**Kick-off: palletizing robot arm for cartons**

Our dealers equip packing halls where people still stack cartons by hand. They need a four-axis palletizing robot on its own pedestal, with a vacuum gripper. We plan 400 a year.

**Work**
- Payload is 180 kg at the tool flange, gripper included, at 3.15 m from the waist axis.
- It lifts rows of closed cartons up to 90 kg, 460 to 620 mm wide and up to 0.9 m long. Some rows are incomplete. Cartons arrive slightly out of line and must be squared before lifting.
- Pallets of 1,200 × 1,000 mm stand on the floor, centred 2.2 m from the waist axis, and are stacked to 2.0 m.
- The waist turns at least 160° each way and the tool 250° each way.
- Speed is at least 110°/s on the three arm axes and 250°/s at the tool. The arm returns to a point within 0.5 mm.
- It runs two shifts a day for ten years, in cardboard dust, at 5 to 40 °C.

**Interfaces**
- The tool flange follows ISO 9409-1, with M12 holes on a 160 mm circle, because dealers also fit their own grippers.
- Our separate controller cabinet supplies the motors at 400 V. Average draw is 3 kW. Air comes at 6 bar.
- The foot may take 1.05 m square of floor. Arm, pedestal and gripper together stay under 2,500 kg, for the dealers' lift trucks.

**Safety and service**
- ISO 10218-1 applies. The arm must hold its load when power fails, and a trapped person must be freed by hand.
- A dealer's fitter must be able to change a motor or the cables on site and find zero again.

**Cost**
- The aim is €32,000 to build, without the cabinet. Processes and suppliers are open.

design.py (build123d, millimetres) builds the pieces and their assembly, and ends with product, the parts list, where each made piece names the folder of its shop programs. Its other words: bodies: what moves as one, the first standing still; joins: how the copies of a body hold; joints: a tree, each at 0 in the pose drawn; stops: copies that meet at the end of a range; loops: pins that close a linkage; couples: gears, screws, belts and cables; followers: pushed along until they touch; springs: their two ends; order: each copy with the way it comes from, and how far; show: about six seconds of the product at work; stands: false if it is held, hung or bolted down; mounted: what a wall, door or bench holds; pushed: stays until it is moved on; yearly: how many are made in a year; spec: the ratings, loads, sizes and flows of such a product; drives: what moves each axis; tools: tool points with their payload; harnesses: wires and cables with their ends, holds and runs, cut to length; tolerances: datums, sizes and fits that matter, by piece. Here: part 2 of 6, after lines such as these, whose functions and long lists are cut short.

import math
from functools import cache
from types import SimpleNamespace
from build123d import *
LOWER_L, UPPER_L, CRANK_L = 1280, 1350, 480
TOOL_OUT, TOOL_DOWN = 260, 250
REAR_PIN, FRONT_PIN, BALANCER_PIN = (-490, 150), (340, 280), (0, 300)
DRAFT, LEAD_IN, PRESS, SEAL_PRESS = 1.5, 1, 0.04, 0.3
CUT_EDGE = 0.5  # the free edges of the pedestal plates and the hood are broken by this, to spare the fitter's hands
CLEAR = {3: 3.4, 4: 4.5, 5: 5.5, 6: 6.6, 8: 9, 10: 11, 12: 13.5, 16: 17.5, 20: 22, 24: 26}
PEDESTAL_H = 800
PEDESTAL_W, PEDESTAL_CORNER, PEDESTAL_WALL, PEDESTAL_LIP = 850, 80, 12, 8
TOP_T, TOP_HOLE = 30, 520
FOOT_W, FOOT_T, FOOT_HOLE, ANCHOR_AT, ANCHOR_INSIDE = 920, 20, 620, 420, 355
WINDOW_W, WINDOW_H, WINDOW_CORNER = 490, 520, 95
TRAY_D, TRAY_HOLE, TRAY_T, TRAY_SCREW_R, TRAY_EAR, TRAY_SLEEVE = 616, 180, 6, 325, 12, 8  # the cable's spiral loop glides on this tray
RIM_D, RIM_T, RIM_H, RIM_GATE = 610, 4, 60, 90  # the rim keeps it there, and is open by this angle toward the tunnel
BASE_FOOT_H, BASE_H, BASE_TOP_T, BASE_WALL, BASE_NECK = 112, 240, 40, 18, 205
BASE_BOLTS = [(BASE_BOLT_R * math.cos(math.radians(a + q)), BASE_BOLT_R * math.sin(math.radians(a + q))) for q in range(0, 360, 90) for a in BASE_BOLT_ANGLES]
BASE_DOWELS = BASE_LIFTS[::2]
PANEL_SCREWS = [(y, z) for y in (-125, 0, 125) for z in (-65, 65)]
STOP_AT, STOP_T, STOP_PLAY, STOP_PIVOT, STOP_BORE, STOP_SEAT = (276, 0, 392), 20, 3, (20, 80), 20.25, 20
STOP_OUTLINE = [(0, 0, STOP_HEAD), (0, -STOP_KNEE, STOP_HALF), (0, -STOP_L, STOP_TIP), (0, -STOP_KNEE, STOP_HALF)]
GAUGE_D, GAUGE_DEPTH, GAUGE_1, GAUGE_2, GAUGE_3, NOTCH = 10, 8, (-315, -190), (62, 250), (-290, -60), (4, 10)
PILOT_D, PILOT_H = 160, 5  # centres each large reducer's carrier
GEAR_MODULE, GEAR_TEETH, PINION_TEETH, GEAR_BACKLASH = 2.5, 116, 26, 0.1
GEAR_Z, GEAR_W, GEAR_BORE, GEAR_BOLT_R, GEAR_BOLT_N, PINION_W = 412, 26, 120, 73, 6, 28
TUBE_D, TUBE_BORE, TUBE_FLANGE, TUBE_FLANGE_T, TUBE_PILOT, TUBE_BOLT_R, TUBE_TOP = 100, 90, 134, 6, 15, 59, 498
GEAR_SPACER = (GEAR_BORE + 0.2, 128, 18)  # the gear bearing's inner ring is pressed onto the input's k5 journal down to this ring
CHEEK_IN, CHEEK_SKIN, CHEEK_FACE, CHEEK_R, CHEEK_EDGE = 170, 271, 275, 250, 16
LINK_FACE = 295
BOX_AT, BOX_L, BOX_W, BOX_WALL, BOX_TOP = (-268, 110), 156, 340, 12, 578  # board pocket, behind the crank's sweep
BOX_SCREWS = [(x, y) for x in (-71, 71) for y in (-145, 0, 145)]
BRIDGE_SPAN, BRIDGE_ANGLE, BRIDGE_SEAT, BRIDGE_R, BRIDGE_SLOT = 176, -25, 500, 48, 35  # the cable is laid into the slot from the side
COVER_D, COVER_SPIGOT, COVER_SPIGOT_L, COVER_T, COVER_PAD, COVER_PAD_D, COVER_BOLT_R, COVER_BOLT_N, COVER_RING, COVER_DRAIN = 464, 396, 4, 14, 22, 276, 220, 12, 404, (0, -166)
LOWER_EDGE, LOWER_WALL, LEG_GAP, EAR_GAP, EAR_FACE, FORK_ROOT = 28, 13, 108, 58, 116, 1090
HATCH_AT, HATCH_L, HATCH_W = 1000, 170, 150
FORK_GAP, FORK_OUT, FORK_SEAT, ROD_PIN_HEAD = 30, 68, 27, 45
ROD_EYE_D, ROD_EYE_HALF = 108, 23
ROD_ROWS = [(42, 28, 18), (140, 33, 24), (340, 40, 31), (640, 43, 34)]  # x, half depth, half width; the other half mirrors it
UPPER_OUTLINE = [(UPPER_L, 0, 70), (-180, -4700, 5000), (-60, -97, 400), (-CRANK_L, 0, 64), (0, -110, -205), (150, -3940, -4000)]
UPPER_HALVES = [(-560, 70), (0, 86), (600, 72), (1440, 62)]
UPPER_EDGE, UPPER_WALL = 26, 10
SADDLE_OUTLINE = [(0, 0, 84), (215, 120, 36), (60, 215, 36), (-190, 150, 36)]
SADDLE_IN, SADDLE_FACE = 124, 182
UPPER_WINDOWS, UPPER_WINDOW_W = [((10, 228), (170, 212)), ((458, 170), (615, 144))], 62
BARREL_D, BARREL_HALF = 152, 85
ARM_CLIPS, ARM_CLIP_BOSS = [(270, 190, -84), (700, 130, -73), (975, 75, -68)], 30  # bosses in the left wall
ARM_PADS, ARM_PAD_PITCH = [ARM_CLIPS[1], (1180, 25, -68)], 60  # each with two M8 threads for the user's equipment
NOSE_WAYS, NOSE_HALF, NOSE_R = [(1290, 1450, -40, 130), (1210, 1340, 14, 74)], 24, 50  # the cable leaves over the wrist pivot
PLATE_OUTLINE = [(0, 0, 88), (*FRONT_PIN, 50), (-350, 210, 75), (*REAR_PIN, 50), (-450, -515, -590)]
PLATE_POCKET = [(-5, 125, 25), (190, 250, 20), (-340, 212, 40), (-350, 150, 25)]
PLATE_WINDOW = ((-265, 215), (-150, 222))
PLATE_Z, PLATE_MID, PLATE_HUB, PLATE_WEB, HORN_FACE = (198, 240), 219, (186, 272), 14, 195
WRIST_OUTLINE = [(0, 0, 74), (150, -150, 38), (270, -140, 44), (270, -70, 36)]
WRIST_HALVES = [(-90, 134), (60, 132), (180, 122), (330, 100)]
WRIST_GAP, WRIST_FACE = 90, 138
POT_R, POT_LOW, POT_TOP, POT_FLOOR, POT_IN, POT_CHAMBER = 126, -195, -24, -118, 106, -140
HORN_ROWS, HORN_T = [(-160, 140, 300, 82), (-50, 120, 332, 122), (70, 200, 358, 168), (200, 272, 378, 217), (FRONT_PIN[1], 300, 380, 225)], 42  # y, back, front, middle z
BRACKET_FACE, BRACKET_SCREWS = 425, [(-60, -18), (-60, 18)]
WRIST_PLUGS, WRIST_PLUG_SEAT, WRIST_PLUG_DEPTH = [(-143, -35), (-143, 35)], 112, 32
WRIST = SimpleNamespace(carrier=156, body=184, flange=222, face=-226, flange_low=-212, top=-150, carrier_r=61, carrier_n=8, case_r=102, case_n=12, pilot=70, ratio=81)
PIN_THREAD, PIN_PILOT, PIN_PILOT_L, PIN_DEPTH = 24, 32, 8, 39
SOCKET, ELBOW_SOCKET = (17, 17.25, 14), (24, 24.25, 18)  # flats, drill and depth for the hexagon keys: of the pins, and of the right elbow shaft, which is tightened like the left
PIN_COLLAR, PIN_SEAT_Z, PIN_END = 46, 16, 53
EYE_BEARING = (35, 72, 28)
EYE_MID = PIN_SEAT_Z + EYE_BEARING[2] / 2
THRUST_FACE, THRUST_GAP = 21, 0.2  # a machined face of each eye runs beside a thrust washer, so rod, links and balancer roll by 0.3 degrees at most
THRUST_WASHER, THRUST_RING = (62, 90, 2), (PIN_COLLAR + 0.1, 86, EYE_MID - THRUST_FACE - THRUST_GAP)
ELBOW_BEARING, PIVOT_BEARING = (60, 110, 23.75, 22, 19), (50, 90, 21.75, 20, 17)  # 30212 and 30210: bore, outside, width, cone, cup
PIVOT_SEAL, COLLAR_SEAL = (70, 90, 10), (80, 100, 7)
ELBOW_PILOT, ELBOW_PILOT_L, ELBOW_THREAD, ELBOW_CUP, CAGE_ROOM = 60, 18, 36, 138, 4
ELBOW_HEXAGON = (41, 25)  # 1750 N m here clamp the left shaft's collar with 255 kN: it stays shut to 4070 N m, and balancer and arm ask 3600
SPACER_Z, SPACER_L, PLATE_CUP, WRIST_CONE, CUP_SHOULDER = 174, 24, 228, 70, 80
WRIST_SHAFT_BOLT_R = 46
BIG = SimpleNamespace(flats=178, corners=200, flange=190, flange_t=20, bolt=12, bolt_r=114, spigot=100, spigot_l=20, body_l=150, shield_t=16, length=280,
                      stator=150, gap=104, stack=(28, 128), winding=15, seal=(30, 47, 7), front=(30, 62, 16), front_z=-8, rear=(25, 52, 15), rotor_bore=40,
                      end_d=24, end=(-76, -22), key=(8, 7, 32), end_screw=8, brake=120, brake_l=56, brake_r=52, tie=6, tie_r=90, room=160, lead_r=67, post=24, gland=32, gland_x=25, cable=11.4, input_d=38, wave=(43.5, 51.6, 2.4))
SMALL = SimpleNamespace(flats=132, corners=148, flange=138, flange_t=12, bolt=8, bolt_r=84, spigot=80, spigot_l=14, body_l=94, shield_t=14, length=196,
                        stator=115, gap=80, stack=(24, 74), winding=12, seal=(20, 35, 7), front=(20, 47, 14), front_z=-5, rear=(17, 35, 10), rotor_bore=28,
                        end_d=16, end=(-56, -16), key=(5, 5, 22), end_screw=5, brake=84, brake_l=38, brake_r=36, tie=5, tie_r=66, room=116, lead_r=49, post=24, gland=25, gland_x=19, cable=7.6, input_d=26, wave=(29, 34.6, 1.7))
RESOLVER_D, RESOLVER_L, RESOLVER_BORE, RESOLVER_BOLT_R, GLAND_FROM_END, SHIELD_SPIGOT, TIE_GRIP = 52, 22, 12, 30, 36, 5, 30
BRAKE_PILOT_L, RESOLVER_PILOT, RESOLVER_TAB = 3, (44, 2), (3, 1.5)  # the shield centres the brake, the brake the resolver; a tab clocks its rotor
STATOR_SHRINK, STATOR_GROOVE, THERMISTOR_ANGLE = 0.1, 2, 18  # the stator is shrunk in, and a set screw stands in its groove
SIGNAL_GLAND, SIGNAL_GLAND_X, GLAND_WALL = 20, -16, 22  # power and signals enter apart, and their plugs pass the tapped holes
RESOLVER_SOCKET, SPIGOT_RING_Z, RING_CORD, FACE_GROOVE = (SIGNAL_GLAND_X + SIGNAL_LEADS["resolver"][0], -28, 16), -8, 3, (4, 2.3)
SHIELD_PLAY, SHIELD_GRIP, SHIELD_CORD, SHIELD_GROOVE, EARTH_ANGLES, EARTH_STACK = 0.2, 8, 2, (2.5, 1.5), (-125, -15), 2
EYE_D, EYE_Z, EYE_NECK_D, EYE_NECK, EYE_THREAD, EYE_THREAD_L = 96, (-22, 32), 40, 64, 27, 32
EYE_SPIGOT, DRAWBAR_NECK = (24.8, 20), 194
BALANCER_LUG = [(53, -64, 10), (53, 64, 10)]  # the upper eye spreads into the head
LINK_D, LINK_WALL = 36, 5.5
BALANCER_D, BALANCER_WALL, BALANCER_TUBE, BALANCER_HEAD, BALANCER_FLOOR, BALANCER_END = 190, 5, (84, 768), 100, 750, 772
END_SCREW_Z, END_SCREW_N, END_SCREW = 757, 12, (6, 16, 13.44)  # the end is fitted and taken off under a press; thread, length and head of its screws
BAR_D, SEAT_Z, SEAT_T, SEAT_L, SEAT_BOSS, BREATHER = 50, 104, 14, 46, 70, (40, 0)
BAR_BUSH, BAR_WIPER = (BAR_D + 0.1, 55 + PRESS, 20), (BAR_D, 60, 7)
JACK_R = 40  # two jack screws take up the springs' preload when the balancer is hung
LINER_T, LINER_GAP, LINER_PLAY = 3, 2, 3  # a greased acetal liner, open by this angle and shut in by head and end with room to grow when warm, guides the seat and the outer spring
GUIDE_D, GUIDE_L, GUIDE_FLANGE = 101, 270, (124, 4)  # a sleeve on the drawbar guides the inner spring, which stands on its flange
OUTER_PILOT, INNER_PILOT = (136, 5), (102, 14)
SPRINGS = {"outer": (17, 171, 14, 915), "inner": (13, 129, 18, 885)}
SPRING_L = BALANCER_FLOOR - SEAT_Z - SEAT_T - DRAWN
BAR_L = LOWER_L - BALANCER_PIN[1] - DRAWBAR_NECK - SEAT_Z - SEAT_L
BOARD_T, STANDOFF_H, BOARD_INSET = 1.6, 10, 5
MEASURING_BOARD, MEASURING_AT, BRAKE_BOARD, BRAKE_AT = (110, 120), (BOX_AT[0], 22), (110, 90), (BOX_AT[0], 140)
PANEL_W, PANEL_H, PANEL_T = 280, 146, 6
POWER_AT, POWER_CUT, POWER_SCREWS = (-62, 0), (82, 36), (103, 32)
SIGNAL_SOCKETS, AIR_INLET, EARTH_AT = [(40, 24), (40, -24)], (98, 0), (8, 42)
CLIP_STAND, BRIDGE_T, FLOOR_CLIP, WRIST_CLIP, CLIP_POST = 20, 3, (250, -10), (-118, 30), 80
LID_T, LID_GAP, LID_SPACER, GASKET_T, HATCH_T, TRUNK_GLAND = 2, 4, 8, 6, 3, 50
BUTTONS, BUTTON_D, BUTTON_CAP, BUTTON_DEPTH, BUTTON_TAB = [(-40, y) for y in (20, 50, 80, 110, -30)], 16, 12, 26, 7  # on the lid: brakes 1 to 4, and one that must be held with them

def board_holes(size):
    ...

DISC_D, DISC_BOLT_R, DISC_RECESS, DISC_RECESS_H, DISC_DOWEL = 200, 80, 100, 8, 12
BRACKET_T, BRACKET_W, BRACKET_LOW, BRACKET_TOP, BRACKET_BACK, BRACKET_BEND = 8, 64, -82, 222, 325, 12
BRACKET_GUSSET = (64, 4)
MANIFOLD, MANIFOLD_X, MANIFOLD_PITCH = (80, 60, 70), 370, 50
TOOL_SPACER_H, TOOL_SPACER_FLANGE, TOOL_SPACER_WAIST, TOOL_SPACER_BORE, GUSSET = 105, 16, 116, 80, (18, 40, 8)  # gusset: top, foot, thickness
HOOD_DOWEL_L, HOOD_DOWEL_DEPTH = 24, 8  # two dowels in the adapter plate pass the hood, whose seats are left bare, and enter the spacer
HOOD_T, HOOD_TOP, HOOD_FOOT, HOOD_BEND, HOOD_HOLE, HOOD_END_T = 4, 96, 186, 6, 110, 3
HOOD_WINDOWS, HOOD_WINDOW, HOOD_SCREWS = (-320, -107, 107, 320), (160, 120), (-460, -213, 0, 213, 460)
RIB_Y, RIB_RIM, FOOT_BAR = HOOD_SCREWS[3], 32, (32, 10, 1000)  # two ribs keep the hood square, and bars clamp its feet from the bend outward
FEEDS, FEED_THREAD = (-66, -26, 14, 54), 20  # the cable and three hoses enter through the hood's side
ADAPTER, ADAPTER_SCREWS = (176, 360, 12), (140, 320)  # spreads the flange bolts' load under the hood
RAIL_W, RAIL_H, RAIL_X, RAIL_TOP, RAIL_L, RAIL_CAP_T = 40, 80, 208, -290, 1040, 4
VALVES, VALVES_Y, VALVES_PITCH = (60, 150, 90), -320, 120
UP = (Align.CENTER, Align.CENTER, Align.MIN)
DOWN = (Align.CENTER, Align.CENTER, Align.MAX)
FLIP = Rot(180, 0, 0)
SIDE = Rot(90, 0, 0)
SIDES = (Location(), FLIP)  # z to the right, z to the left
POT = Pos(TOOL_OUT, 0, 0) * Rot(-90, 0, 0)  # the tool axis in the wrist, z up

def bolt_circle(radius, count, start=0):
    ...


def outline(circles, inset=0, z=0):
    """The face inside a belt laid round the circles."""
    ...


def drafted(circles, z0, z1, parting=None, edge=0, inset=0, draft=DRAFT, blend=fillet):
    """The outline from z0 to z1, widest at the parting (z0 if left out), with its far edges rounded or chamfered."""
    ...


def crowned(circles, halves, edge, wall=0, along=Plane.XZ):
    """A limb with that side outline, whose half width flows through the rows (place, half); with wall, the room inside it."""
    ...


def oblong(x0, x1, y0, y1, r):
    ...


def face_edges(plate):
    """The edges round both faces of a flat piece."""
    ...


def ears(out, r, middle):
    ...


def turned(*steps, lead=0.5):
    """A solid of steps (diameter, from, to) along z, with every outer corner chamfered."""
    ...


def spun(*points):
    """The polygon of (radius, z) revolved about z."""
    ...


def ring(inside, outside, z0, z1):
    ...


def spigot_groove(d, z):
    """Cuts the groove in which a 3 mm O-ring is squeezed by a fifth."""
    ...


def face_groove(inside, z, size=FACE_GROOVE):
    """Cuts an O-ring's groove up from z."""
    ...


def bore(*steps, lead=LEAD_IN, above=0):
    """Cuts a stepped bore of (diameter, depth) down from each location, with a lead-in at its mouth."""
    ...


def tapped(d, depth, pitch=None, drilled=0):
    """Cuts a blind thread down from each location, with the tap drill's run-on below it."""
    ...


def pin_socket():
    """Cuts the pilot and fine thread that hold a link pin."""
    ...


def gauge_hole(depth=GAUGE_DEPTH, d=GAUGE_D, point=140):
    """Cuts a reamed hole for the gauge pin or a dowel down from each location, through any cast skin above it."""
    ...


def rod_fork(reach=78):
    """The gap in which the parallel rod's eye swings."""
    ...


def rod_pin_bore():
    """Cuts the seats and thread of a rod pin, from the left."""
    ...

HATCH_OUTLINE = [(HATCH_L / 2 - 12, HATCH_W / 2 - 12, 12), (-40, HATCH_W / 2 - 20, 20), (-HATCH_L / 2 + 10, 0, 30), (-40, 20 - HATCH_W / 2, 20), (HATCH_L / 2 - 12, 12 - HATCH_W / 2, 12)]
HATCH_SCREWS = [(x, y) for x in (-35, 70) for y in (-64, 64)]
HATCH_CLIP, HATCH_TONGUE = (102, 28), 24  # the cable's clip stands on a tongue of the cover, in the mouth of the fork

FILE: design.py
@cache
def parallel_rod_skin():
    rows = ROD_ROWS + [(LOWER_L - x, a, b) for x, a, b in ROD_ROWS[-2::-1]]
    with BuildPart() as skin:
        for x, depth, width in rows:
            with BuildSketch(Plane.YZ.offset(x)) as section:
                Polygon((depth, 0), (depth - 3, width), (3 - depth, width), (-depth, 0), (3 - depth, -width), (depth - 3, -width), align=None)
                fillet([v for v in section.vertices() if abs(v.Y) > 1], 0.75 * width)
        loft()
        with Locations((0, 0), (LOWER_L, 0)):
            add(drafted([(0, 0, ROD_EYE_D / 2)], -ROD_EYE_HALF, ROD_EYE_HALF, 0, draft=3))
    return skin.part


def eye_bore(face):
    """Cuts the seat, shoulder and circlip groove (DIN 472, 72) of a bearing whose middle is at z = 0."""
    _, outside, width = EYE_BEARING
    with Locations((0, 0, face)):
        bore((outside, face + width / 2), (outside - 9, face + 30))
    with Locations((0, 0, width / 2)):
        Cylinder(75 / 2, 2.65, align=UP, mode=Mode.SUBTRACT)


def make_parallel_rod():
    with BuildPart() as rod:
        add(parallel_rod_skin())
        with Locations((0, 0), (LOWER_L, 0)):
            with Locations((0, 0, THRUST_FACE)):
                Cylinder(THRUST_WASHER[1] / 2 + 1, 20, align=UP, mode=Mode.SUBTRACT)
            eye_bore(THRUST_FACE)
    return rod.part


@cache
def upper_arm_skin():
    with BuildPart() as saddle:
        add(crowned(SADDLE_OUTLINE, [(-100, 174), (0, 178), (70, 166), (130, 122), (190, 84), (270, 62)], 20, along=Plane.YZ))
    with BuildPart() as skin:
        add(crowned(UPPER_OUTLINE, UPPER_HALVES, UPPER_EDGE))
        add(saddle.part)
        with Locations(*SIDES):
            add(drafted([(0, 0, 72)], 140, SADDLE_FACE, draft=5))
        add(drafted([(UPPER_L, 0, BARREL_D / 2)], -BARREL_HALF, BARREL_HALF, 0))
        for x, y, z in ARM_CLIPS[::2]:
            add(drafted([(x, y, 18)], z + 9, z, draft=15))
        for x, y, z in ARM_PADS:
            add(drafted([(x, y + side * ARM_PAD_PITCH / 2, 18) for side in (-1, 1)], z + 9, z, draft=15))
    return skin.part


@cache
def upper_arm_room():
    """The hollow, its windows, the cable's ways in and out, a hand hole, and the gap between the ears."""
    with BuildPart() as room:
        add(crowned(UPPER_OUTLINE, UPPER_HALVES, UPPER_EDGE, UPPER_WALL))
        with BuildSketch(Plane.XZ):
            with Locations((440, 0)):
                RectangleRounded(1640, 170, 50)
        extrude(amount=400, both=True, mode=Mode.INTERSECT)
        for x, y, z in ARM_CLIPS:
            add(drafted([(x, y, 13)], z, z + ARM_CLIP_BOSS, draft=3), mode=Mode.SUBTRACT)
        for ends in UPPER_WINDOWS:
            add(drafted([(*at, UPPER_WINDOW_W / 2 + 2) for at in ends], -130, 130, 0))
        add(drafted([(300, 20, 40), (0, -107, 205), (-270, -45, 40), (-260, -290, 40), (260, -290, 40)], -SADDLE_IN, SADDLE_IN, 0, 10))
        add(drafted(oblong(-CRANK_L + 30, -CRANK_L + 166, -120, 36, 20), 3 - FORK_GAP, FORK_GAP - 3, 0, 3))
        with BuildSketch(Plane.XZ.offset(-125)):
            with Locations((30, 0)):
                SlotOverall(260, 96)
        extrude(amount=100)
        with BuildSketch(Plane.XZ.offset(-20)):
            with Locations((1120, 0)):
                SlotOverall(190, 66)
        extrude(amount=130)
        for sides in NOSE_WAYS:
            add(drafted(oblong(*sides, 14), -NOSE_HALF, NOSE_HALF, 0, 6))
        with Locations((UPPER_L, 0)):
            Cylinder(NOSE_R, 2 * BARREL_HALF, mode=Mode.SUBTRACT)
    return room.part


def make_upper_arm():
    with BuildPart() as arm:
        add(upper_arm_skin())
        add(upper_arm_room(), mode=Mode.SUBTRACT)
        add(rod_fork(), mode=Mode.SUBTRACT)
        rod_pin_bore()
        with Locations(*SIDES):
            with Locations((0, 0, SADDLE_FACE)):
                bore((ELBOW_BEARING[1] - PRESS, SADDLE_FACE - ELBOW_CUP), (COLLAR_SEAL[1], 60))
            with Locations((UPPER_L, 0, BARREL_HALF)):
                bore((PIVOT_BEARING[1] - PRESS, BARREL_HALF - WRIST_CONE + PIVOT_BEARING[2]), (CUP_SHOULDER, BARREL_HALF + 1))
        with Locations(*ARM_CLIPS):
            Hole(CLEAR[6] / 2, 50)
        with Locations(*[Pos(*at) * FLIP for at in ARM_PADS]), GridLocations(0, ARM_PAD_PITCH, 1, 2):
            tapped(8, 18)
    return arm.part


@cache
def elbow_plate_skin(stock=0):
    with BuildPart() as skin:
        add(drafted(PLATE_OUTLINE, *PLATE_Z, PLATE_MID, 9, draft=3))
        for side in (1, -1):
            add(drafted(PLATE_POCKET, PLATE_MID + side * 22, PLATE_MID + side * PLATE_WEB / 2, edge=7, draft=10), mode=Mode.SUBTRACT)
            add(drafted([(*at, 22) for at in PLATE_WINDOW], PLATE_MID + side * 10, PLATE_MID, draft=8), mode=Mode.SUBTRACT)
        add(drafted([(0, 0, 70)], *PLATE_HUB, PLATE_MID, draft=5))
        add(drafted([(*REAR_PIN, 31)], PLATE_MID, LINK_FACE + stock, draft=2))
        add(drafted([(*REAR_PIN, 30)], PLATE_Z[0] - 1, PLATE_MID - 1, edge=6, draft=10), mode=Mode.SUBTRACT)
        add(drafted([(*FRONT_PIN, 36)], HORN_FACE - stock, PLATE_Z[1] + 8, PLATE_MID, draft=5))
    return skin.part


def make_elbow_plate():
    with BuildPart() as plate:
        add(elbow_plate_skin())
        with Locations((0, 0, PLATE_HUB[1])):
            bore((PIVOT_BEARING[1] - PRESS, PLATE_HUB[1] - PLATE_CUP), (CUP_SHOULDER, 60))
        with Locations(Pos(0, 0, PLATE_HUB[0]) * FLIP):
            bore((PIVOT_BEARING[1] - PRESS, SPACER_Z + SPACER_L + PIVOT_BEARING[2] - PLATE_HUB[0]))
        with Locations(Pos(*REAR_PIN, LINK_FACE), Pos(*FRONT_PIN, HORN_FACE) * FLIP):
            pin_socket()
    return plate.part


@cache
def wrist_skin(stock=0):
    with BuildPart() as skin:
        add(crowned(WRIST_OUTLINE, WRIST_HALVES, 14))
        with Locations(*SIDES):
            add(drafted([(0, 0, 63)], 116, WRIST_FACE + stock, draft=5))
        with Locations(POT):
            add(spun((0, POT_LOW - stock), (POT_R, POT_LOW - stock), (POT_R, POT_LOW + 22), (POT_R - 6, POT_LOW + 28), (POT_R - 6, POT_CHAMBER - 6), (POT_R, POT_CHAMBER),
                     (POT_R, POT_FLOOR), (POT_R - 6, POT_FLOOR + 8), (POT_R - 6, POT_TOP - 4), (POT_R - 10, POT_TOP), (0, POT_TOP)))
            with PolarLocations(POT_R - 8, 2, -42, 168):
                add(drafted([(0, 0, 11)], POT_FLOOR - 4, POT_TOP - 8, edge=5))
        for y, back, front, z in HORN_ROWS:
            with BuildSketch(Plane.XZ.offset(-y)), Locations(((back + front) / 2, z)):
                RectangleRounded(front - back, HORN_T, 14)
        loft()
        add(drafted([(*FRONT_PIN, 45)], HORN_FACE - stock, HORN_FACE + 58, edge=12))
        with Locations(Plane.YZ.location * Pos(BRACKET_SCREWS[0][0], 0)):
            add(drafted(oblong(-26, 26, -38, 38, 12), TOOL_OUT + POT_IN, BRACKET_FACE + stock, draft=3))
    return skin.part


@cache
def wrist_room():
    """The motor's cup, and the gap in which the upper arm swings."""
    with BuildPart() as room:
        with Locations(POT):
            add([turned((2 * POT_IN, POT_FLOOR + 4, 120), lead=6), turned((WRIST.body - 8, POT_LOW - 20, POT_CHAMBER), lead=2)])
            with Locations(WRIST_CLIP):
                add(drafted([(0, 0, 12)], POT_FLOOR + 24, POT_FLOOR + 4, draft=5))
        add(drafted([(190, 110, 10), (-110, 110, 10), (-110, -220, 10), (60, -220, 10), (90, -134, -20), (190, -104, 10)], -WRIST_GAP, WRIST_GAP, 0, 6))
    return room.part


WRIST_PORTS = [Plane.YZ.offset(TOOL_OUT + WRIST_PLUG_SEAT).location * Pos(*at) for at in WRIST_PLUGS]
NUT_ROOM = WRIST_FACE - WRIST_CONE - 2 * SPACER_L  # a socket goes over the whole of the lock nut


def make_wrist_housing():
    with BuildPart() as wrist:
        add(wrist_skin())
        add(wrist_room(), mode=Mode.SUBTRACT)
        with Locations((0, 0, WRIST_FACE)):
            bore((PIVOT_SEAL[0], 50))
            with PolarLocations(WRIST_SHAFT_BOLT_R, 4, 45):
                tapped(6, 14)
        with Locations(FLIP * Pos(0, 0, WRIST_FACE)):
            bore((PIVOT_BEARING[1], NUT_ROOM), (PIVOT_SEAL[0], 50))
        with Locations(Pos(*FRONT_PIN, HORN_FACE) * FLIP):
            pin_socket()
        with Locations(POT * Pos(0, 0, POT_LOW) * FLIP):
            bore((WRIST.body, POT_CHAMBER - POT_LOW - 4))
            with PolarLocations(WRIST.case_r, WRIST.case_n, 15):
                tapped(8, 16)
        with Locations(POT * Pos(POT_R, 0, POT_LOW)):
            Hole(NOTCH[0] / 2, NOTCH[1])
        with Locations(*WRIST_PORTS):
            Cylinder(11, 20, align=UP, mode=Mode.SUBTRACT)
            tapped(16, 14, 1.5, WRIST_PLUG_DEPTH)
        with Locations(POT * Pos(0, 0, POT_FLOOR)):
            Cylinder(POT_IN - 10, 5, align=UP, mode=Mode.SUBTRACT)
            bore((SMALL.spigot, POT_FLOOR - POT_CHAMBER + 1))
            with PolarLocations(SMALL.bolt_r, 4, 45):
                tapped(SMALL.bolt, 15)
        with Locations(Plane.YZ.offset(BRACKET_FACE)), Locations(*BRACKET_SCREWS):
            tapped(8, 18)
        with Locations(POT * Pos(*WRIST_CLIP, POT_FLOOR + 4)):
            tapped(6, 14)
    return wrist.part


# ---------------------------------------------------------------- pedestal

WALL_H = PEDESTAL_H - TOP_T - FOOT_T
WALL_AT = PEDESTAL_W / 2 - PEDESTAL_LIP - PEDESTAL_WALL
WALL_W = 2 * (WALL_AT - PEDESTAL_CORNER) + 24
CORNER_W = math.sqrt(2) * (WALL_AT - WALL_W / 2)


def make_pedestal_top():
    with BuildPart() as top:
        with BuildSketch() as plan:
            Rectangle(PEDESTAL_W, PEDESTAL_W)
            chamfer(plan.vertices(), PEDESTAL_CORNER)
            Circle(TOP_HOLE / 2, mode=Mode.SUBTRACT)
        extrude(amount=-TOP_T)
        chamfer(face_edges(top), CUT_EDGE)
        with Locations(*BASE_BOLTS):
            Hole(24 / 2)
        with Locations(*BASE_DOWELS):
            Hole(16 / 2)
        with PolarLocations(TRAY_SCREW_R, 4, 45):
            tapped(6, 14)
    return top.part


def make_pedestal_foot():
    with BuildPart() as foot:
        with BuildSketch():
            RectangleRounded(FOOT_W, FOOT_W, 30)
            Circle(FOOT_HOLE / 2, mode=Mode.SUBTRACT)
            with Locations(*bolt_circle(ANCHOR_AT * math.sqrt(2), 4, 45), *bolt_circle(ANCHOR_INSIDE, 4)):
                Circle(CLEAR[24] / 2, mode=Mode.SUBTRACT)
        extrude(amount=FOOT_T)
        chamfer(face_edges(foot), CUT_EDGE)
    return foot.part

def make_pedestal_wall():
    with BuildPart() as wall:
        with BuildSketch():
            Rectangle(WALL_W, WALL_H)
        extrude(amount=PEDESTAL_WALL)
        with BuildSketch() as window:
            Rectangle(WINDOW_W, WINDOW_H)
            chamfer(window.vertices(), WINDOW_CORNER)
            fillet(window.vertices(), 10)
        extrude(amount=PEDESTAL_WALL, mode=Mode.SUBTRACT)
        # only the window's edges stay free; the outer ones are welded
        chamfer([e for e in face_edges(wall) if abs(e.center().X) < WALL_W / 2 - 1 and abs(e.center().Y) < WALL_H / 2 - 1], CUT_EDGE)
    return wall.part


def make_pedestal_corner():
    with BuildPart() as corner:
        Box(CORNER_W, WALL_H, PEDESTAL_WALL, align=UP)
    return corner.part


def make_glide_tray():
    with BuildPart() as tray:
        with BuildSketch():
            add(outline([circle for at in bolt_circle(TRAY_SCREW_R, 4, 45) for circle in ((at.position.X, at.position.Y, TRAY_EAR), (0, 0, TRAY_D / 2))]))
            Circle(TRAY_HOLE / 2, mode=Mode.SUBTRACT)
        extrude(amount=TRAY_T)
        with PolarLocations(TRAY_SCREW_R, 4, 45):
            Hole(TRAY_SLEEVE / 2 + 0.2)
    return tray.part


def make_tray_rim():
    with BuildPart() as rim:
        with BuildSketch(Plane.XZ.rotated((0, 0, RIM_GATE / 2 - 180))), Locations(((RIM_D - RIM_T) / 2, RIM_H / 2)):
            Rectangle(RIM_T, RIM_H)
        revolve(axis=Axis.Z, revolution_arc=360 - RIM_GATE)
    return rim.part


# ---------------------------------------------------------------- waist and shoulder

def make_cable_tube():
    with BuildPart() as tube:
        add(turned((TUBE_D - 0.04, -TUBE_PILOT, 0), (TUBE_FLANGE, 0, TUBE_FLANGE_T), (TUBE_D, TUBE_FLANGE_T, TUBE_TOP - BASE_H - PILOT_H), lead=LEAD_IN))
        spigot_groove(TUBE_D, SPIGOT_RING_Z)
        with Locations((0, 0, TUBE_TOP - BASE_H - PILOT_H), Pos(0, 0, -TUBE_PILOT) * FLIP):
            bore((TUBE_BORE, 200), lead=2)
        with PolarLocations(TUBE_BOLT_R, 4, 45):
            Hole(CLEAR[5] / 2)
    return tube.part


def make_stop_pin():
    with BuildPart() as pin:
        extrude(outline(STOP_OUTLINE), STOP_T, dir=(0, 0, 1))
        Hole(STOP_BORE / 2)
    return pin.part


def gear_outline(teeth):
    """Involute teeth of 20 degrees, the first on +x."""
    pitch = GEAR_MODULE * teeth / 2
    base, root, tip = pitch * math.cos(math.radians(20)), pitch - 1.25 * GEAR_MODULE, pitch + GEAR_MODULE
    roll = lambda r: math.tan(math.acos(min(base / r, 1))) - math.acos(min(base / r, 1))
    half = lambda r: (math.pi * GEAR_MODULE / 2 - GEAR_BACKLASH) / (2 * pitch) + roll(pitch) - roll(r)
    at = lambda r, k, side: Vector(r, 0).rotate(Axis.Z, math.degrees(math.tau * k / teeth + side * half(r)))
    foot, edges = max(root, base), []
    for k in range(teeth):
        for side in (-1, 1):
            edges.append(Edge.make_three_point_arc(at(foot, k, side), at(pitch, k, side), at(tip, k, side)))
            edges += [Edge.make_line(at(root, k, side), at(foot, k, side))] if foot > root else []
        edges += [Edge.make_three_point_arc(*(at(tip, k, side) for side in (-1, 0, 1))), Edge.make_line(at(root, k, 1), at(root, k + 1, -1))]
    return Face(Wire(edges))


def make_centre_gear():
    with BuildPart() as gear:
        extrude(gear_outline(GEAR_TEETH), GEAR_W, dir=(0, 0, 1))
        with Locations(FLIP):
            bore((GEAR_BORE, GEAR_W))
        with PolarLocations(GEAR_BOLT_R, GEAR_BOLT_N):
            Hole(CLEAR[8] / 2)
    return gear.part


def make_gear_spacer():
    inside, outside, high = GEAR_SPACER
    with BuildPart() as spacer:
        add(turned((outside, 0, high)))
        with Locations(FLIP, (0, 0, high)):
            bore((inside, high), lead=0.5)
    return spacer.part


def key_depth(m):
    """In the shaft, after DIN 6885."""
    return (m.key[1] + 1) / 2


def keyway_top(m):
    return m.end_d / 2 + m.key[1] - key_depth(m) + 0.3


def keyed_bore(m):
    Cylinder(m.end_d / 2, 600, mode=Mode.SUBTRACT)
    Box(keyway_top(m), m.key[0], 600, align=(Align.MIN, Align.CENTER, Align.CENTER), mode=Mode.SUBTRACT)


def make_waist_pinion():
    with BuildPart() as pinion:
        extrude(gear_outline(PINION_TEETH), PINION_W, dir=(0, 0, 1))
        add(turned((BIG.input_d + 4, PINION_W - 1, BIG.end[1] - BIG.end[0] + 2)))
        keyed_bore(BIG)
    return pinion.part


@cache
def gearbox_cover_skin(stock=0):
    with BuildPart() as skin:
        add(drafted([(0, 0, COVER_D / 2)], 0, COVER_T + 3, edge=5, draft=3))
        add(spun((0, COVER_T), (COVER_PAD_D / 2 + 24, COVER_T), (COVER_PAD_D / 2, COVER_PAD), *([(COVER_PAD_D / 2 - stock, COVER_PAD + stock)] if stock else []), (0, COVER_PAD + stock)))
        with PolarLocations(0, COVER_BOLT_N, 180 / COVER_BOLT_N):
            add(drafted([(142, 0, 9), (208, 0, 16)], COVER_T, COVER_PAD - 0.5, edge=2, draft=12))
    return skin.part


def make_gearbox_cover():
    with BuildPart() as cover:
        add(gearbox_cover_skin())
        add(turned((COVER_SPIGOT - 0.06, -COVER_SPIGOT_L, 1), lead=LEAD_IN))
        face_groove(COVER_RING, 0)
        with Locations((0, 0, COVER_PAD)):
            bore((BIG.spigot, 30))
            with PolarLocations(BIG.bolt_r, 4, 45):
                tapped(BIG.bolt, 18)
        with Locations((0, 0, COVER_T)):
            with PolarLocations(COVER_BOLT_R, COVER_BOLT_N):
                Cylinder(9, 10, align=UP, mode=Mode.SUBTRACT)
                Hole(CLEAR[10] / 2)
            with Locations(COVER_DRAIN):
                Cylinder(12, 10, align=UP, mode=Mode.SUBTRACT)
                Hole(16 / 2)
    return cover.part


# ---------------------------------------------------------------- servo motors

def motor_outline(m):
    """The rounded octagon of housing, shield and cover."""
    r = m.flats / 10
    a = m.flats / 2 - r
    b = math.sqrt(2) * (m.corners / 2 - r) - a
    return [(*at, r) for at in ((a, b), (b, a), (-b, a), (-a, b), (-a, -b), (-b, -a), (b, -a), (a, -b))]


def brake_z(m):
    return m.body_l + m.shield_t


def key_places(m):
    """Under the pinion and under the brake's hub."""
    return [Pos(m.end_d / 2 - key_depth(m), 0, z) * Rot(0, 90, 0) for z in (sum(m.end) / 2, brake_z(m) + m.brake_l / 2)]


def gland_seats(m):
    """Of the power gland and the signal gland."""
    return [Pos(x, 2.5 - m.flats / 2, m.length - GLAND_FROM_END) * SIDE for x in (m.gland_x, SIGNAL_GLAND_X)]


def shield_screws(m):
    """They hold the shield, and with it the brake, while the cover is off."""
    return bolt_circle(m.tie_r + 2, 4, 33)


def earth_seats(m):
    """For the power cable's earth core and for its screen."""
    return [Rot(0, 0, angle) * Pos((m.brake + m.room) / 4, 0, brake_z(m)) for angle in EARTH_ANGLES]


def stator_screw(m):
    """The top of the M6 x 10 set screw, whose tip lies in the stator's groove."""
    return Pos(0, STATOR_GROOVE - m.stator / 2 - 10, sum(m.stack) / 2) * SIDE


def thermistor_post(m):
    return Rot(0, 0, THERMISTOR_ANGLE) * Pos(m.lead_r, 0)


def tab_slot(m):
    """The middle of the slot's floor, in the resolver's stub."""
    return Pos(RESOLVER_BORE / 2 - RESOLVER_TAB[1], 0, brake_z(m) + m.brake_l + RESOLVER_L - 4) * Rot(0, 90, 0)


def motor_housing_skin(m):
    with BuildPart() as skin:
        add(drafted(oblong(-m.flange / 2, m.flange / 2, -m.flange / 2, m.flange / 2, 12), 0, m.flange_t + 1, edge=2))
        add(drafted(motor_outline(m), m.body_l, m.flange_t, draft=-1))
    return skin.part


def motor_housing(m):
    with BuildPart() as housing:
        add(motor_housing_skin(m))
        add(turned((m.spigot - 0.04, -m.spigot_l, 1), lead=LEAD_IN))
        spigot_groove(m.spigot, SPIGOT_RING_Z)
        with Locations((0, 0, m.body_l)):
            bore((m.stator, m.body_l - m.stack[0]), (m.stator - 5, m.body_l - m.front_z - m.front[2]), (m.front[1], m.body_l - m.front_z))
            with PolarLocations(m.tie_r, 4, 45):
                tapped(m.tie, 17)
            with Locations(*shield_screws(m)):
                tapped(5, 11)
        with Locations(Pos(0, 0, -m.spigot_l) * FLIP):
            bore((m.seal[1], m.spigot_l))
        with Locations(stator_screw(m)):
            Hole(6 / 2, 12)
        with Locations((0, 0, m.flange_t)), PolarLocations(m.bolt_r, 4, 45):
            Cylinder(0.75 * m.bolt + 1, 2, align=UP, mode=Mode.SUBTRACT)
            Hole(CLEAR[m.bolt] / 2, m.flange_t)
    return housing.part


def motor_shield(m):
    with BuildPart() as shield:
        extrude(outline(motor_outline(m), 1, m.body_l), m.shield_t, dir=(0, 0, 1))
        add(turned((m.stator - SHIELD_PLAY, m.body_l - SHIELD_SPIGOT, m.body_l + 1), lead=LEAD_IN))
        with Locations(Pos(0, 0, m.body_l - SHIELD_SPIGOT) * FLIP):
            bore((m.rear[1], m.rear[2] + m.wave[2]), (m.rear[1] - 10, 30))
        face_groove(m.room + 3, brake_z(m) - SHIELD_GROOVE[1], SHIELD_GROOVE)
        with Locations((0, 0, brake_z(m))), Locations(*shield_screws(m)):
            CounterBoreHole(CLEAR[5] / 2, 9.5 / 2, m.shield_t - SHIELD_GRIP)
        with Locations(*earth_seats(m)):
            tapped(4, 8)
        with PolarLocations(m.tie_r, 4, 45):
            Hole(CLEAR[m.tie] / 2, 300)
        with PolarLocations(m.brake_r, 3, 90):
            Hole(5 / 2, 300)
        with Locations(thermistor_post(m)):
            Hole(12 / 2, 300)
        with BuildSketch():
            with Locations((0, m.lead_r)):
                SlotOverall(m.post + 2, 12)
        extrude(amount=m.length, mode=Mode.SUBTRACT)
    return shield.part


def motor_cover_skin(m):
    return drafted(motor_outline(m), brake_z(m) - 3, m.length, edge=m.flats / 10 - 3, draft=1)


def motor_cover_room(m):
    return drafted([(0, 0, m.room / 2)], brake_z(m) - 3, m.length - 7, edge=12)


def motor_cover(m):
    with BuildPart() as cover:
        add(motor_cover_skin(m))
        add(motor_cover_room(m), mode=Mode.SUBTRACT)
        split(bisect_by=Plane.XY.offset(brake_z(m)))
        with Locations((0, 0, m.length)), PolarLocations(m.tie_r, 4, 45):
            CounterBoreHole(CLEAR[m.tie] / 2, 0.75 * m.tie + 1, m.length - brake_z(m) - TIE_GRIP)
        for seat, d in zip(gland_seats(m), (m.gland, SIGNAL_GLAND)):
            with Locations(seat):
                Cylinder(d / 2 + 5, 5, align=UP, mode=Mode.SUBTRACT)
                Hole(d / 2, GLAND_WALL)
    return cover.part


def motor_shaft(m):
    front_end, rear_start, brake_end = m.front_z + m.front[2], m.body_l - SHIELD_SPIGOT, brake_z(m) + m.brake_l
    tip = brake_end + RESOLVER_L - 2.5
    with BuildPart() as shaft:
        add(turned((m.end_d - 0.02, *m.end), (m.front[0], m.end[1], front_end), (m.front[0] + 6, front_end, m.stack[0] - 6), (m.rotor_bore + 6, m.stack[0] - 6, m.stack[0]),
                   (m.rotor_bore - 0.05, m.stack[0], m.stack[1] + 2), (m.rear[0] + 5, m.stack[1] + 2, rear_start), (m.rear[0], rear_start, brake_z(m)),
                   (m.end_d - 0.02, brake_z(m), brake_end + 2), (RESOLVER_BORE - 0.02, brake_end + 2, tip)))
        with BuildSketch(*[Plane(at) for at in key_places(m)]):
            SlotOverall(m.key[2], m.key[0])
        extrude(amount=m.key[1], mode=Mode.SUBTRACT)
        with BuildSketch(Plane(tab_slot(m))):
            SlotOverall(16, RESOLVER_TAB[0])
        extrude(amount=RESOLVER_TAB[1], mode=Mode.SUBTRACT)
        with Locations((0, 0, tip)):
            tapped(4, 10)
        with Locations(Pos(0, 0, m.end[0]) * FLIP):
            tapped(m.end_screw, 2 * m.end_screw + 2)
    return shaft.part


def make_motor_housing():
    return motor_housing(BIG)


def make_motor_shield():
    return motor_shield(BIG)


def make_motor_cover():
    return motor_cover(BIG)


def make_motor_shaft():
    return motor_shaft(BIG)


def make_wrist_motor_housing():
    return motor_housing(SMALL)


def make_wrist_motor_shield():
    return motor_shield(SMALL)


def make_wrist_motor_cover():
    return motor_cover(SMALL)


def make_wrist_motor_shaft():
    return motor_shaft(SMALL)


# ---------------------------------------------------------------- pivots and links

def eye_journal(z, shoulder=PIN_SEAT_Z):
    """Steps of the seat for an eye's bearing and of the M30 x 1.5 thread for its lock nut, from the face at z."""
    seat_end = z + PIN_SEAT_Z + EYE_BEARING[2]
    return [(EYE_BEARING[0], z + shoulder, seat_end - 3), (27.6, seat_end - 3, seat_end), (30, seat_end, z + PIN_END)]


def key_socket(z, up=1, size=SOCKET):
    """Cuts a broached hexagon socket, with chip room under it."""
    flats, drill, depth = size
    r, floor = drill / 2, -depth - 3
    with Locations(Pos(0, 0, z) * SIDES[up < 0]):
        add(spun((0, 0), (r, 0), (r, floor), (0, floor - r * math.tan(math.radians(31)))), mode=Mode.SUBTRACT)
        hexagon(flats, -depth, 0, Mode.SUBTRACT)


def make_link_pin():
    with BuildPart() as pin:
        add(turned((PIN_THREAD, -PIN_DEPTH, -PIN_PILOT_L - 4), (PIN_THREAD - 3, -PIN_PILOT_L - 4, -PIN_PILOT_L), (PIN_PILOT - 0.03, -PIN_PILOT_L, 0), (PIN_COLLAR, 0, PIN_SEAT_Z), *eye_journal(0)))
        key_socket(PIN_END)
    return pin.part


def make_rod_pin():
    half, pilot_end = EYE_BEARING[2] / 2, FORK_SEAT + 11
    with BuildPart() as pin:
        add(turned((ROD_PIN_HEAD - 0.03, -FORK_OUT, -half), (EYE_BEARING[0], -half, half), (EYE_BEARING[0] - 0.03, half, pilot_end), (PIN_THREAD - 3, pilot_end, pilot_end + 4), (PIN_THREAD, pilot_end + 4, FORK_OUT)))
        key_socket(-FORK_OUT, -1)
    return pin.part


def make_rod_spacer():
    """It clamps the inner ring, and carries the thrust washer on its flange."""
    inside, outside, thick = THRUST_WASHER
    flange = THRUST_FACE + THRUST_GAP + thick
    with BuildPart() as spacer:
        add(turned((ROD_PIN_HEAD - 1, EYE_BEARING[2] / 2, flange - 1.5), (inside - 0.2, flange - 1.5, flange), (outside, flange, FORK_SEAT)))
        Hole(EYE_BEARING[0] / 2 + 0.1, 100)
    return spacer.part


def make_thrust_ring():
    return plain(*THRUST_RING)


def elbow_shaft_root():
    """Steps that both elbow shafts share: thread, pilot, collar with the seal land, bearing seat and the M55 x 2 thread."""
    pilot, cone_back = EAR_FACE - ELBOW_PILOT_L + 1, ELBOW_CUP + ELBOW_BEARING[2]
    return [(ELBOW_THREAD, EAR_GAP + 1, pilot - 4), (ELBOW_THREAD - 3, pilot - 4, pilot), (ELBOW_PILOT - 0.03, pilot, EAR_FACE), (COLLAR_SEAL[0], EAR_FACE, ELBOW_CUP - CAGE_ROOM),
            (ELBOW_BEARING[0], ELBOW_CUP - CAGE_ROOM, cone_back - 4), (52, cone_back - 4, cone_back), (55, cone_back, SPACER_Z)]


def make_right_elbow_shaft():
    nut = PLATE_CUP + PIVOT_BEARING[2]
    with BuildPart() as shaft:
        add(turned(*elbow_shaft_root(), (PIVOT_BEARING[0], SPACER_Z, nut - 3), (42.6, nut - 3, nut), (45, nut, nut + 12)))
        key_socket(nut + 12, size=ELBOW_SOCKET)
    return shaft.part


ELBOW_SHOULDER = EYE_MID - FORK_SEAT  # a rod spacer lies between it and the balancer's bearing


def left_elbow_blank():
    return turned(*elbow_shaft_root(), (PIVOT_BEARING[0], SPACER_Z, SPACER_Z + SPACER_L), (PIN_COLLAR + 2, SPACER_Z + SPACER_L, CHEEK_FACE + ELBOW_SHOULDER), *eye_journal(CHEEK_FACE, ELBOW_SHOULDER))


def make_left_elbow_shaft():
    with BuildPart() as shaft:
        add(left_elbow_blank())
        with BuildSketch(Plane.XY.offset(CHEEK_FACE + ELBOW_SHOULDER)):
            Circle(PIN_COLLAR)
            RegularPolygon(ELBOW_HEXAGON[0] / 2, 6, major_radius=False, mode=Mode.SUBTRACT)
        extrude(amount=-ELBOW_HEXAGON[1], mode=Mode.SUBTRACT)
    return shaft.part


def make_seal_sleeve():
    with BuildPart() as sleeve:
        add(turned((PIVOT_SEAL[0] - 0.04, 0, SPACER_L), lead=LEAD_IN))
        with Locations(FLIP):
            bore((PIVOT_BEARING[0] + 0.08, SPACER_L))
    return sleeve.part


def make_wrist_shaft():
    nut = -WRIST_CONE - 2 * SPACER_L
    with BuildPart() as shaft:
        add(turned((45, nut - 12, nut), (42.6, nut, nut + 3), (PIVOT_BEARING[0], nut + 3, WRIST_CONE), (PIVOT_SEAL[0] - 0.04, WRIST_CONE, WRIST_FACE), (110, WRIST_FACE, WRIST_FACE + 7)))
        with PolarLocations(WRIST_SHAFT_BOLT_R, 4, 45):
            Hole(CLEAR[6] / 2)
    return shaft.part


def link_eye_skin(neck_d=EYE_NECK_D, neck=EYE_NECK, lug=()):
    with BuildPart() as skin:
        add(drafted([(0, 0, EYE_D / 2), *lug], *EYE_Z, 0, 4, draft=3))
        with Locations(Rot(0, 90, 0)):
            add(spun((0, 30), (EYE_NECK_D / 2, 30), (EYE_NECK_D / 2, EYE_D / 2), (neck_d / 2, EYE_NECK - 4), (neck_d / 2, neck), (0, neck)))
    return skin.part


def eye_spigot():
    return turned((EYE_SPIGOT[0], EYE_NECK - 1, EYE_NECK + EYE_SPIGOT[1]), lead=LEAD_IN)


def eye_stud():
    return turned((EYE_THREAD - 3, DRAWBAR_NECK - 1, DRAWBAR_NECK + 4), (EYE_THREAD, DRAWBAR_NECK + 4, DRAWBAR_NECK + EYE_THREAD_L))


def machined_eye(skin, tip):
    with BuildPart() as eye:
        add(skin)
        with Locations(Rot(0, 90, 0)):
            add(tip)
        eye_bore(EYE_Z[1])
        with Locations((0, 0, -THRUST_FACE)):
            Cylinder(EYE_D / 2, 5, align=DOWN, mode=Mode.SUBTRACT)
    return eye.part


def make_link_eye():
    return machined_eye(link_eye_skin(), eye_spigot())


def make_balancer_eye():
    return machined_eye(link_eye_skin(lug=BALANCER_LUG), eye_spigot())


def make_drawbar_eye():
    """Its painted shank carries on from the chromed drawbar, which turns freely in the balancer: so it is screwed home tight."""
    return machined_eye(link_eye_skin(BAR_D, DRAWBAR_NECK), eye_stud())


def link_tube(centres):
    with BuildPart() as tube:
        Cylinder(LINK_D / 2, centres - 2 * EYE_NECK, align=UP)
        Hole(LINK_D / 2 - LINK_WALL)
    return tube.part


def make_lower_link():
    return link_tube(LOWER_L)


def make_upper_link():
    return link_tube(UPPER_L)


# ---------------------------------------------------------------- balancer

BALANCER_BORE = BALANCER_D - 2 * BALANCER_WALL
LINER_BORE, LINER_L = BALANCER_BORE - 2 * LINER_T, BALANCER_FLOOR - BALANCER_HEAD - LINER_PLAY
INNER_SEAT = OUTER_PILOT[1] + GUIDE_FLANGE[1]
FITTED = {"outer": SPRING_L, "inner": SPRING_L - INNER_SEAT - OUTER_PILOT[1]}
END_SCREWS = [Pos(0, 0, END_SCREW_Z) * at * Rot(0, 90, 0) for at in bolt_circle(BALANCER_D / 2, END_SCREW_N, 15)]


def make_balancer_tube():
    d, _, head = END_SCREW
    with BuildPart() as tube:
        add(ring(BALANCER_BORE, BALANCER_D, *BALANCER_TUBE))
        with Locations(*END_SCREWS):
            bore((CLEAR[d], BALANCER_WALL + 1), lead=(head - CLEAR[d]) / 2, above=1)
    return tube.part


def make_balancer_liner():
    with BuildPart() as liner:
        with BuildSketch(Plane.XZ), Locations(((LINER_BORE + LINER_T) / 2, LINER_L / 2)):
            Rectangle(LINER_T, LINER_L)
        revolve(axis=Axis.Z, revolution_arc=360 - LINER_GAP)
    return liner.part


def make_balancer_head():
    with BuildPart() as head:
        with BuildSketch(Plane.XZ):
            Polygon((0, EYE_NECK), (BALANCER_D / 2 - 11, EYE_NECK), (BALANCER_D / 2 - 4, EYE_NECK + 4), (BALANCER_D / 2, EYE_NECK + 12), (BALANCER_D / 2, BALANCER_TUBE[0]), (BALANCER_BORE / 2 - 0.3, BALANCER_TUBE[0]),
                    (BALANCER_BORE / 2 - 0.3, BALANCER_HEAD - 1), (BALANCER_BORE / 2 - 1.3, BALANCER_HEAD), (0, BALANCER_HEAD), align=None)
        revolve(axis=Axis.Z)
        Hole(LINK_D / 2 - LINK_WALL, 200)
        with PolarLocations(JACK_R, 2):
            Hole(12 / 2, 200)
    return head.part


def balancer_end_blank():
    step, spigot, face = -OUTER_PILOT[1], BALANCER_TUBE[1] - BALANCER_FLOOR, BALANCER_END - BALANCER_FLOOR
    with BuildPart() as blank:
        add(turned((INNER_PILOT[0], step - INNER_PILOT[1], step), (OUTER_PILOT[0], step, 0), (BALANCER_BORE - 0.2, 0, spigot), (BALANCER_D, spigot, face), lead=LEAD_IN))
        with Locations((0, 0, face)):
            bore(BAR_WIPER[1:], (BAR_BUSH[1] - PRESS, BAR_WIPER[2] + BAR_BUSH[2]), (BAR_D + 2, 50))
    return blank.part


def make_balancer_end():
    with BuildPart() as end:
        add(balancer_end_blank())
        with Locations(BREATHER):
            Hole(2.5)
        with Locations((0, 0, -BALANCER_FLOOR)), Locations(*END_SCREWS):
            tapped(END_SCREW[0], END_SCREW[1] + 2)
    return end.part


def make_drawbar():
    with BuildPart() as bar:
        Cylinder(BAR_D / 2, BAR_L, align=UP)
        with Locations(FLIP):
            tapped(20, 36)
        with Locations((0, 0, BAR_L)):
            tapped(EYE_THREAD, EYE_THREAD_L + 4, 2)
    return bar.part


def make_spring_seat():
    with BuildPart() as seat:
        add(turned((LINER_BORE - 0.6, 0, SEAT_T), (OUTER_PILOT[0], SEAT_T, SEAT_T + OUTER_PILOT[1]), (SEAT_BOSS, SEAT_T + OUTER_PILOT[1], SEAT_L + 4), lead=LEAD_IN))
        with Locations(FLIP):
            bore((33, 21), (CLEAR[20], 60))
        with Locations((0, 0, SEAT_L + 4)):
            bore((BAR_D + 0.2, 4))
    return seat.part


def make_spring_guide():
    with BuildPart() as guide:
        add(turned((GUIDE_FLANGE[0], 0, GUIDE_FLANGE[1]), (GUIDE_D, GUIDE_FLANGE[1], GUIDE_L), lead=0))
        chamfer(guide.edges().sort_by(Axis.Z)[-1], 8)
        Hole(BAR_D / 2 + 0.5)
        with Locations(FLIP):
            bore((SEAT_BOSS + 0.4, SEAT_L - SEAT_T))
    return guide.part


def spring(which):
    wire, outside, *_ = SPRINGS[which]
    with BuildPart() as coil:
        Cylinder(outside / 2, FITTED[which], align=UP)
        Hole(outside / 2 - wire)
    return coil.part


def make_outer_spring():
    return spring("outer")


def make_inner_spring():
    return spring("inner")


# ---------------------------------------------------------------- covers, brackets and boards

def make_connector_panel():
    with BuildPart() as panel:
        with BuildSketch():
            RectangleRounded(PANEL_W, PANEL_H, 8)
            with Locations(POWER_AT):
                RectangleRounded(*POWER_CUT, 3, mode=Mode.SUBTRACT)
        extrude(amount=PANEL_T)
        with Locations(*PANEL_SCREWS):
            Hole(CLEAR[6] / 2)
        with Locations(POWER_AT), GridLocations(*POWER_SCREWS, 2, 2):
            Hole(4 / 2)
        with Locations(*SIGNAL_SOCKETS):
            Hole(25 / 2)
        with Locations(AIR_INLET):
            Hole(20 / 2)
        with Locations(EARTH_AT):
            Hole(6 / 2)
    return panel.part


def make_cable_bridge():
    with BuildPart() as bridge:
        extrude(outline(ears(BRIDGE_SPAN / 2, 10, BRIDGE_R)), BRIDGE_T, dir=(0, 0, 1))
        Hole(TRUNK_GLAND / 2 + 0.25)
        with Locations((0, -BRIDGE_R)):
            Box(BRIDGE_SLOT, 2 * BRIDGE_R, 2 * BRIDGE_T, mode=Mode.SUBTRACT)
        with PolarLocations(BRIDGE_SPAN / 2, 2):
            Hole(CLEAR[6] / 2)
    return bridge.part


def make_pocket_lid():
    with BuildPart() as lid:
        with BuildSketch():
            RectangleRounded(BOX_L, BOX_W, 20)
        extrude(amount=LID_T)
        with Locations(*BOX_SCREWS):
            Hole(CLEAR[5] / 2)
        with Locations(*BUTTONS):
            Hole(BUTTON_D / 2 + 0.1)
    return lid.part


def make_pocket_gasket():
    with BuildPart() as gasket:
        with BuildSketch():
            RectangleRounded(BOX_L + 2, BOX_W + 2, 21)
            RectangleRounded(BOX_L - 2 * BOX_WALL - 6, BOX_W - 2 * BOX_WALL - 6, 10, mode=Mode.SUBTRACT)
            with Locations(*BOX_SCREWS):
                Circle(LID_SPACER / 2, mode=Mode.SUBTRACT)
        extrude(amount=GASKET_T)
    return gasket.part


def make_hatch_cover():
    with BuildPart() as cover:
        with BuildSketch():
            add(outline(HATCH_OUTLINE))
            SlotCenterPoint((HATCH_L / 2 - HATCH_TONGUE, HATCH_CLIP[1]), HATCH_CLIP, HATCH_TONGUE)
        extrude(amount=HATCH_T)
        with Locations(*HATCH_SCREWS):
            Hole(CLEAR[5] / 2)
        with Locations(HATCH_CLIP):
            Hole(CLEAR[6] / 2)
    return cover.part


def make_hose_bracket():
    with BuildPart() as bracket:
        with BuildSketch() as side:
            Polygon((BRACKET_FACE, BRACKET_LOW), (BRACKET_FACE + BRACKET_T, BRACKET_LOW), (BRACKET_FACE + BRACKET_T, BRACKET_TOP + BRACKET_T), (BRACKET_BACK, BRACKET_TOP + BRACKET_T),
                    (BRACKET_BACK, BRACKET_TOP), (BRACKET_FACE, BRACKET_TOP), align=None)
            for grown in (BRACKET_T, 0):
                fillet(side.vertices().sort_by_distance((BRACKET_FACE + grown, BRACKET_TOP + grown))[0], BRACKET_BEND + grown)
        extrude(amount=BRACKET_W / 2, both=True)
        with Locations(Plane.YZ.offset(BRACKET_FACE)), Locations(*BRACKET_SCREWS):
            Hole(CLEAR[8] / 2, 10)
        with Locations(Pos(MANIFOLD_X, BRACKET_TOP) * SIDE), PolarLocations(MANIFOLD_PITCH / 2, 2):
            Hole(CLEAR[6] / 2, 10)
    return bracket.part


def make_bracket_gusset():
    leg, thick = BRACKET_GUSSET
    with BuildPart() as gusset:
        with BuildSketch() as side:
            Polygon((0, 0), (-leg, 0), (-leg, -BRACKET_T), (-BRACKET_T, -leg), (0, -leg), align=None)
            fillet(side.vertices().sort_by_distance((0, 0))[0], BRACKET_BEND + BRACKET_T)
        extrude(amount=thick)
    return gusset.part


def board(size):
    with BuildPart() as bare:
        with BuildSketch():
            Rectangle(*size)
            with Locations(*board_holes(size)):
                Circle(1.6, mode=Mode.SUBTRACT)
        extrude(amount=BOARD_T)
    return bare.part


def make_measuring_board():
    return board(MEASURING_BOARD)


def make_brake_board():
    return board(BRAKE_BOARD)


# ---------------------------------------------------------------- tool disc and gripper

DISC_T = TOOL_DOWN + WRIST.face


def make_tool_disc():
    with BuildPart() as disc:
        add(turned((DISC_D, 0, DISC_T), (WRIST.pilot - 0.04, DISC_T, DISC_T + 4), lead=LEAD_IN))
        with Locations(FLIP):
            bore((DISC_RECESS, DISC_RECESS_H))
            with PolarLocations(WRIST.carrier_r, WRIST.carrier_n, 22.5):
                CounterBoreHole(CLEAR[8] / 2, 7, 10)
        with Locations(*bolt_circle(DISC_BOLT_R, 12)[1:]):
            Hole(12 / 2)
        with Locations((DISC_BOLT_R, 0)):
            Hole(DISC_DOWEL / 2)
        with Locations((DISC_D / 2, 0, DISC_T)):
            Hole(NOTCH[0] / 2, NOTCH[1])
    return disc.part


TOOL_BOLTS, HOOD_DOWELS = bolt_circle(DISC_BOLT_R, 6, 30), bolt_circle(DISC_BOLT_R, 2)

def make_tool_spacer():
    with BuildPart() as spacer:
        add(turned((DISC_D, -TOOL_SPACER_H, 0), (DISC_RECESS - 0.1, 0, 5), lead=LEAD_IN))
        add(ring(TOOL_SPACER_WAIST, DISC_D + 2, TOOL_SPACER_FLANGE - TOOL_SPACER_H, -TOOL_SPACER_FLANGE), mode=Mode.SUBTRACT)
        Hole(TOOL_SPACER_BORE / 2)
        with Locations(*TOOL_BOLTS):
            Hole(CLEAR[12] / 2)
        with Locations((DISC_BOLT_R, 0)):
            Hole(DISC_DOWEL / 2 + 0.02, TOOL_SPACER_FLANGE)
        with Locations(Pos(0, 0, -TOOL_SPACER_H) * FLIP), Locations(*HOOD_DOWELS):
            gauge_hole(HOOD_DOWEL_DEPTH + 1, DISC_DOWEL + 0.04, 118)
    return spacer.part


def make_spacer_gusset():
    top, foot, thick = GUSSET
    high = TOOL_SPACER_H - 2 * TOOL_SPACER_FLANGE - 0.3
    with BuildPart() as gusset:
        with BuildSketch() as side:
            Polygon((0, 0), (foot, 0), (top, high), (0, high), align=None)
            chamfer(side.vertices().group_by(Axis.X)[0], 3)
        extrude(amount=thick)
    return gusset.part


HOOD_DROP = -TOOL_SPACER_H - RAIL_TOP - HOOD_T
HOOD_SLOPE = math.degrees(math.atan2(HOOD_DROP, HOOD_FOOT - HOOD_TOP))
HOOD_SHIFT = HOOD_T * math.tan(math.radians(HOOD_SLOPE / 2))
HOOD_SIDE = Pos((HOOD_TOP + HOOD_FOOT - HOOD_SHIFT) / 2, 0, (RAIL_TOP - TOOL_SPACER_H) / 2) * Rot(0, HOOD_SLOPE, 0)


def make_hood():
    edge, top, foot = RAIL_X + RAIL_W / 2, -TOOL_SPACER_H, RAIL_TOP + HOOD_T
    bends = {(HOOD_TOP, top): HOOD_T, (HOOD_FOOT, foot): 0, (HOOD_FOOT - HOOD_SHIFT, RAIL_TOP): HOOD_T, (HOOD_TOP - HOOD_SHIFT, top - HOOD_T): 0}
    a, b, c, d = bends
    with BuildPart() as hood:
        with BuildSketch(Plane.XZ) as half:
            Polygon((0, top - HOOD_T), d, c, (edge, RAIL_TOP), (edge, foot), b, a, (0, top), align=None)
            for corner, grown in bends.items():
                fillet(half.vertices().sort_by_distance(corner)[0], HOOD_BEND + grown)
        extrude(amount=RAIL_L / 2 - HOOD_END_T, both=True)
        with BuildSketch(Plane(HOOD_SIDE)):
            with Locations(*[(0, y) for y in HOOD_WINDOWS]):
                RectangleRounded(*HOOD_WINDOW[::-1], 12)
        extrude(amount=HOOD_T, both=True, mode=Mode.SUBTRACT)
        # windows, ends and the feet's long edges, but not the lines of the bends
        chamfer([e for e in hood.edges() if e.length > HOOD_T + 1 and (e.length < RAIL_L / 3 or e.center().X > edge - 1)], CUT_EDGE)
        with Locations(*[(RAIL_X, y) for y in HOOD_SCREWS]):
            Hole(CLEAR[8] / 2)
        mirror(about=Plane.YZ)
        Hole(HOOD_HOLE / 2)
        with Locations(*TOOL_BOLTS):
            Hole(CLEAR[12] / 2)
        with Locations(*HOOD_DOWELS):
            Hole(DISC_DOWEL / 2 + 0.02)
        with GridLocations(*ADAPTER_SCREWS, 2, 2):
            Hole(CLEAR[8] / 2)
        with Locations((0, VALVES_Y)), GridLocations(0, VALVES_PITCH, 1, 2):
            Hole(CLEAR[6] / 2)
        with Locations(HOOD_SIDE), Locations(*[(x, 0) for x in FEEDS]):
            Hole(FEED_THREAD / 2 + 0.25, HOOD_T)
    return hood.part


def make_hood_rib():
    top, low = -TOOL_SPACER_H - HOOD_T, RAIL_TOP + 2 * HOOD_T
    narrow = HOOD_TOP - HOOD_SHIFT
    wide = narrow + (top - low) / math.tan(math.radians(HOOD_SLOPE))
    with BuildPart() as rib:
        with BuildSketch() as face:
            plate = Polygon((narrow, top), (-narrow, top), (-wide, low), (wide, low), align=None)
            offset(plate, -RIB_RIM, mode=Mode.SUBTRACT)
            fillet(face.vertices(), HOOD_BEND + 2)
        extrude(amount=HOOD_T)
        chamfer(face_edges(rib), CUT_EDGE)
    return rib.part


def make_foot_bar():
    with BuildPart() as bar:
        Box(*FOOT_BAR)
        with Locations(*[Pos(0, 0, z) * SIDE for z in HOOD_SCREWS]):
            Hole(CLEAR[8] / 2)
    return bar.part


def make_adapter_plate():
    with BuildPart() as plate:
        with BuildSketch():
            RectangleRounded(*ADAPTER[:2], 16)
        extrude(amount=ADAPTER[2])
        Hole(HOOD_HOLE / 2)
        with Locations(*TOOL_BOLTS):
            Hole(CLEAR[12] / 2)
        with Locations(*HOOD_DOWELS):
            Hole((DISC_DOWEL - PRESS / 2) / 2)
        with GridLocations(*ADAPTER_SCREWS, 2, 2):
            Hole(8 / 2)
    return plate.part
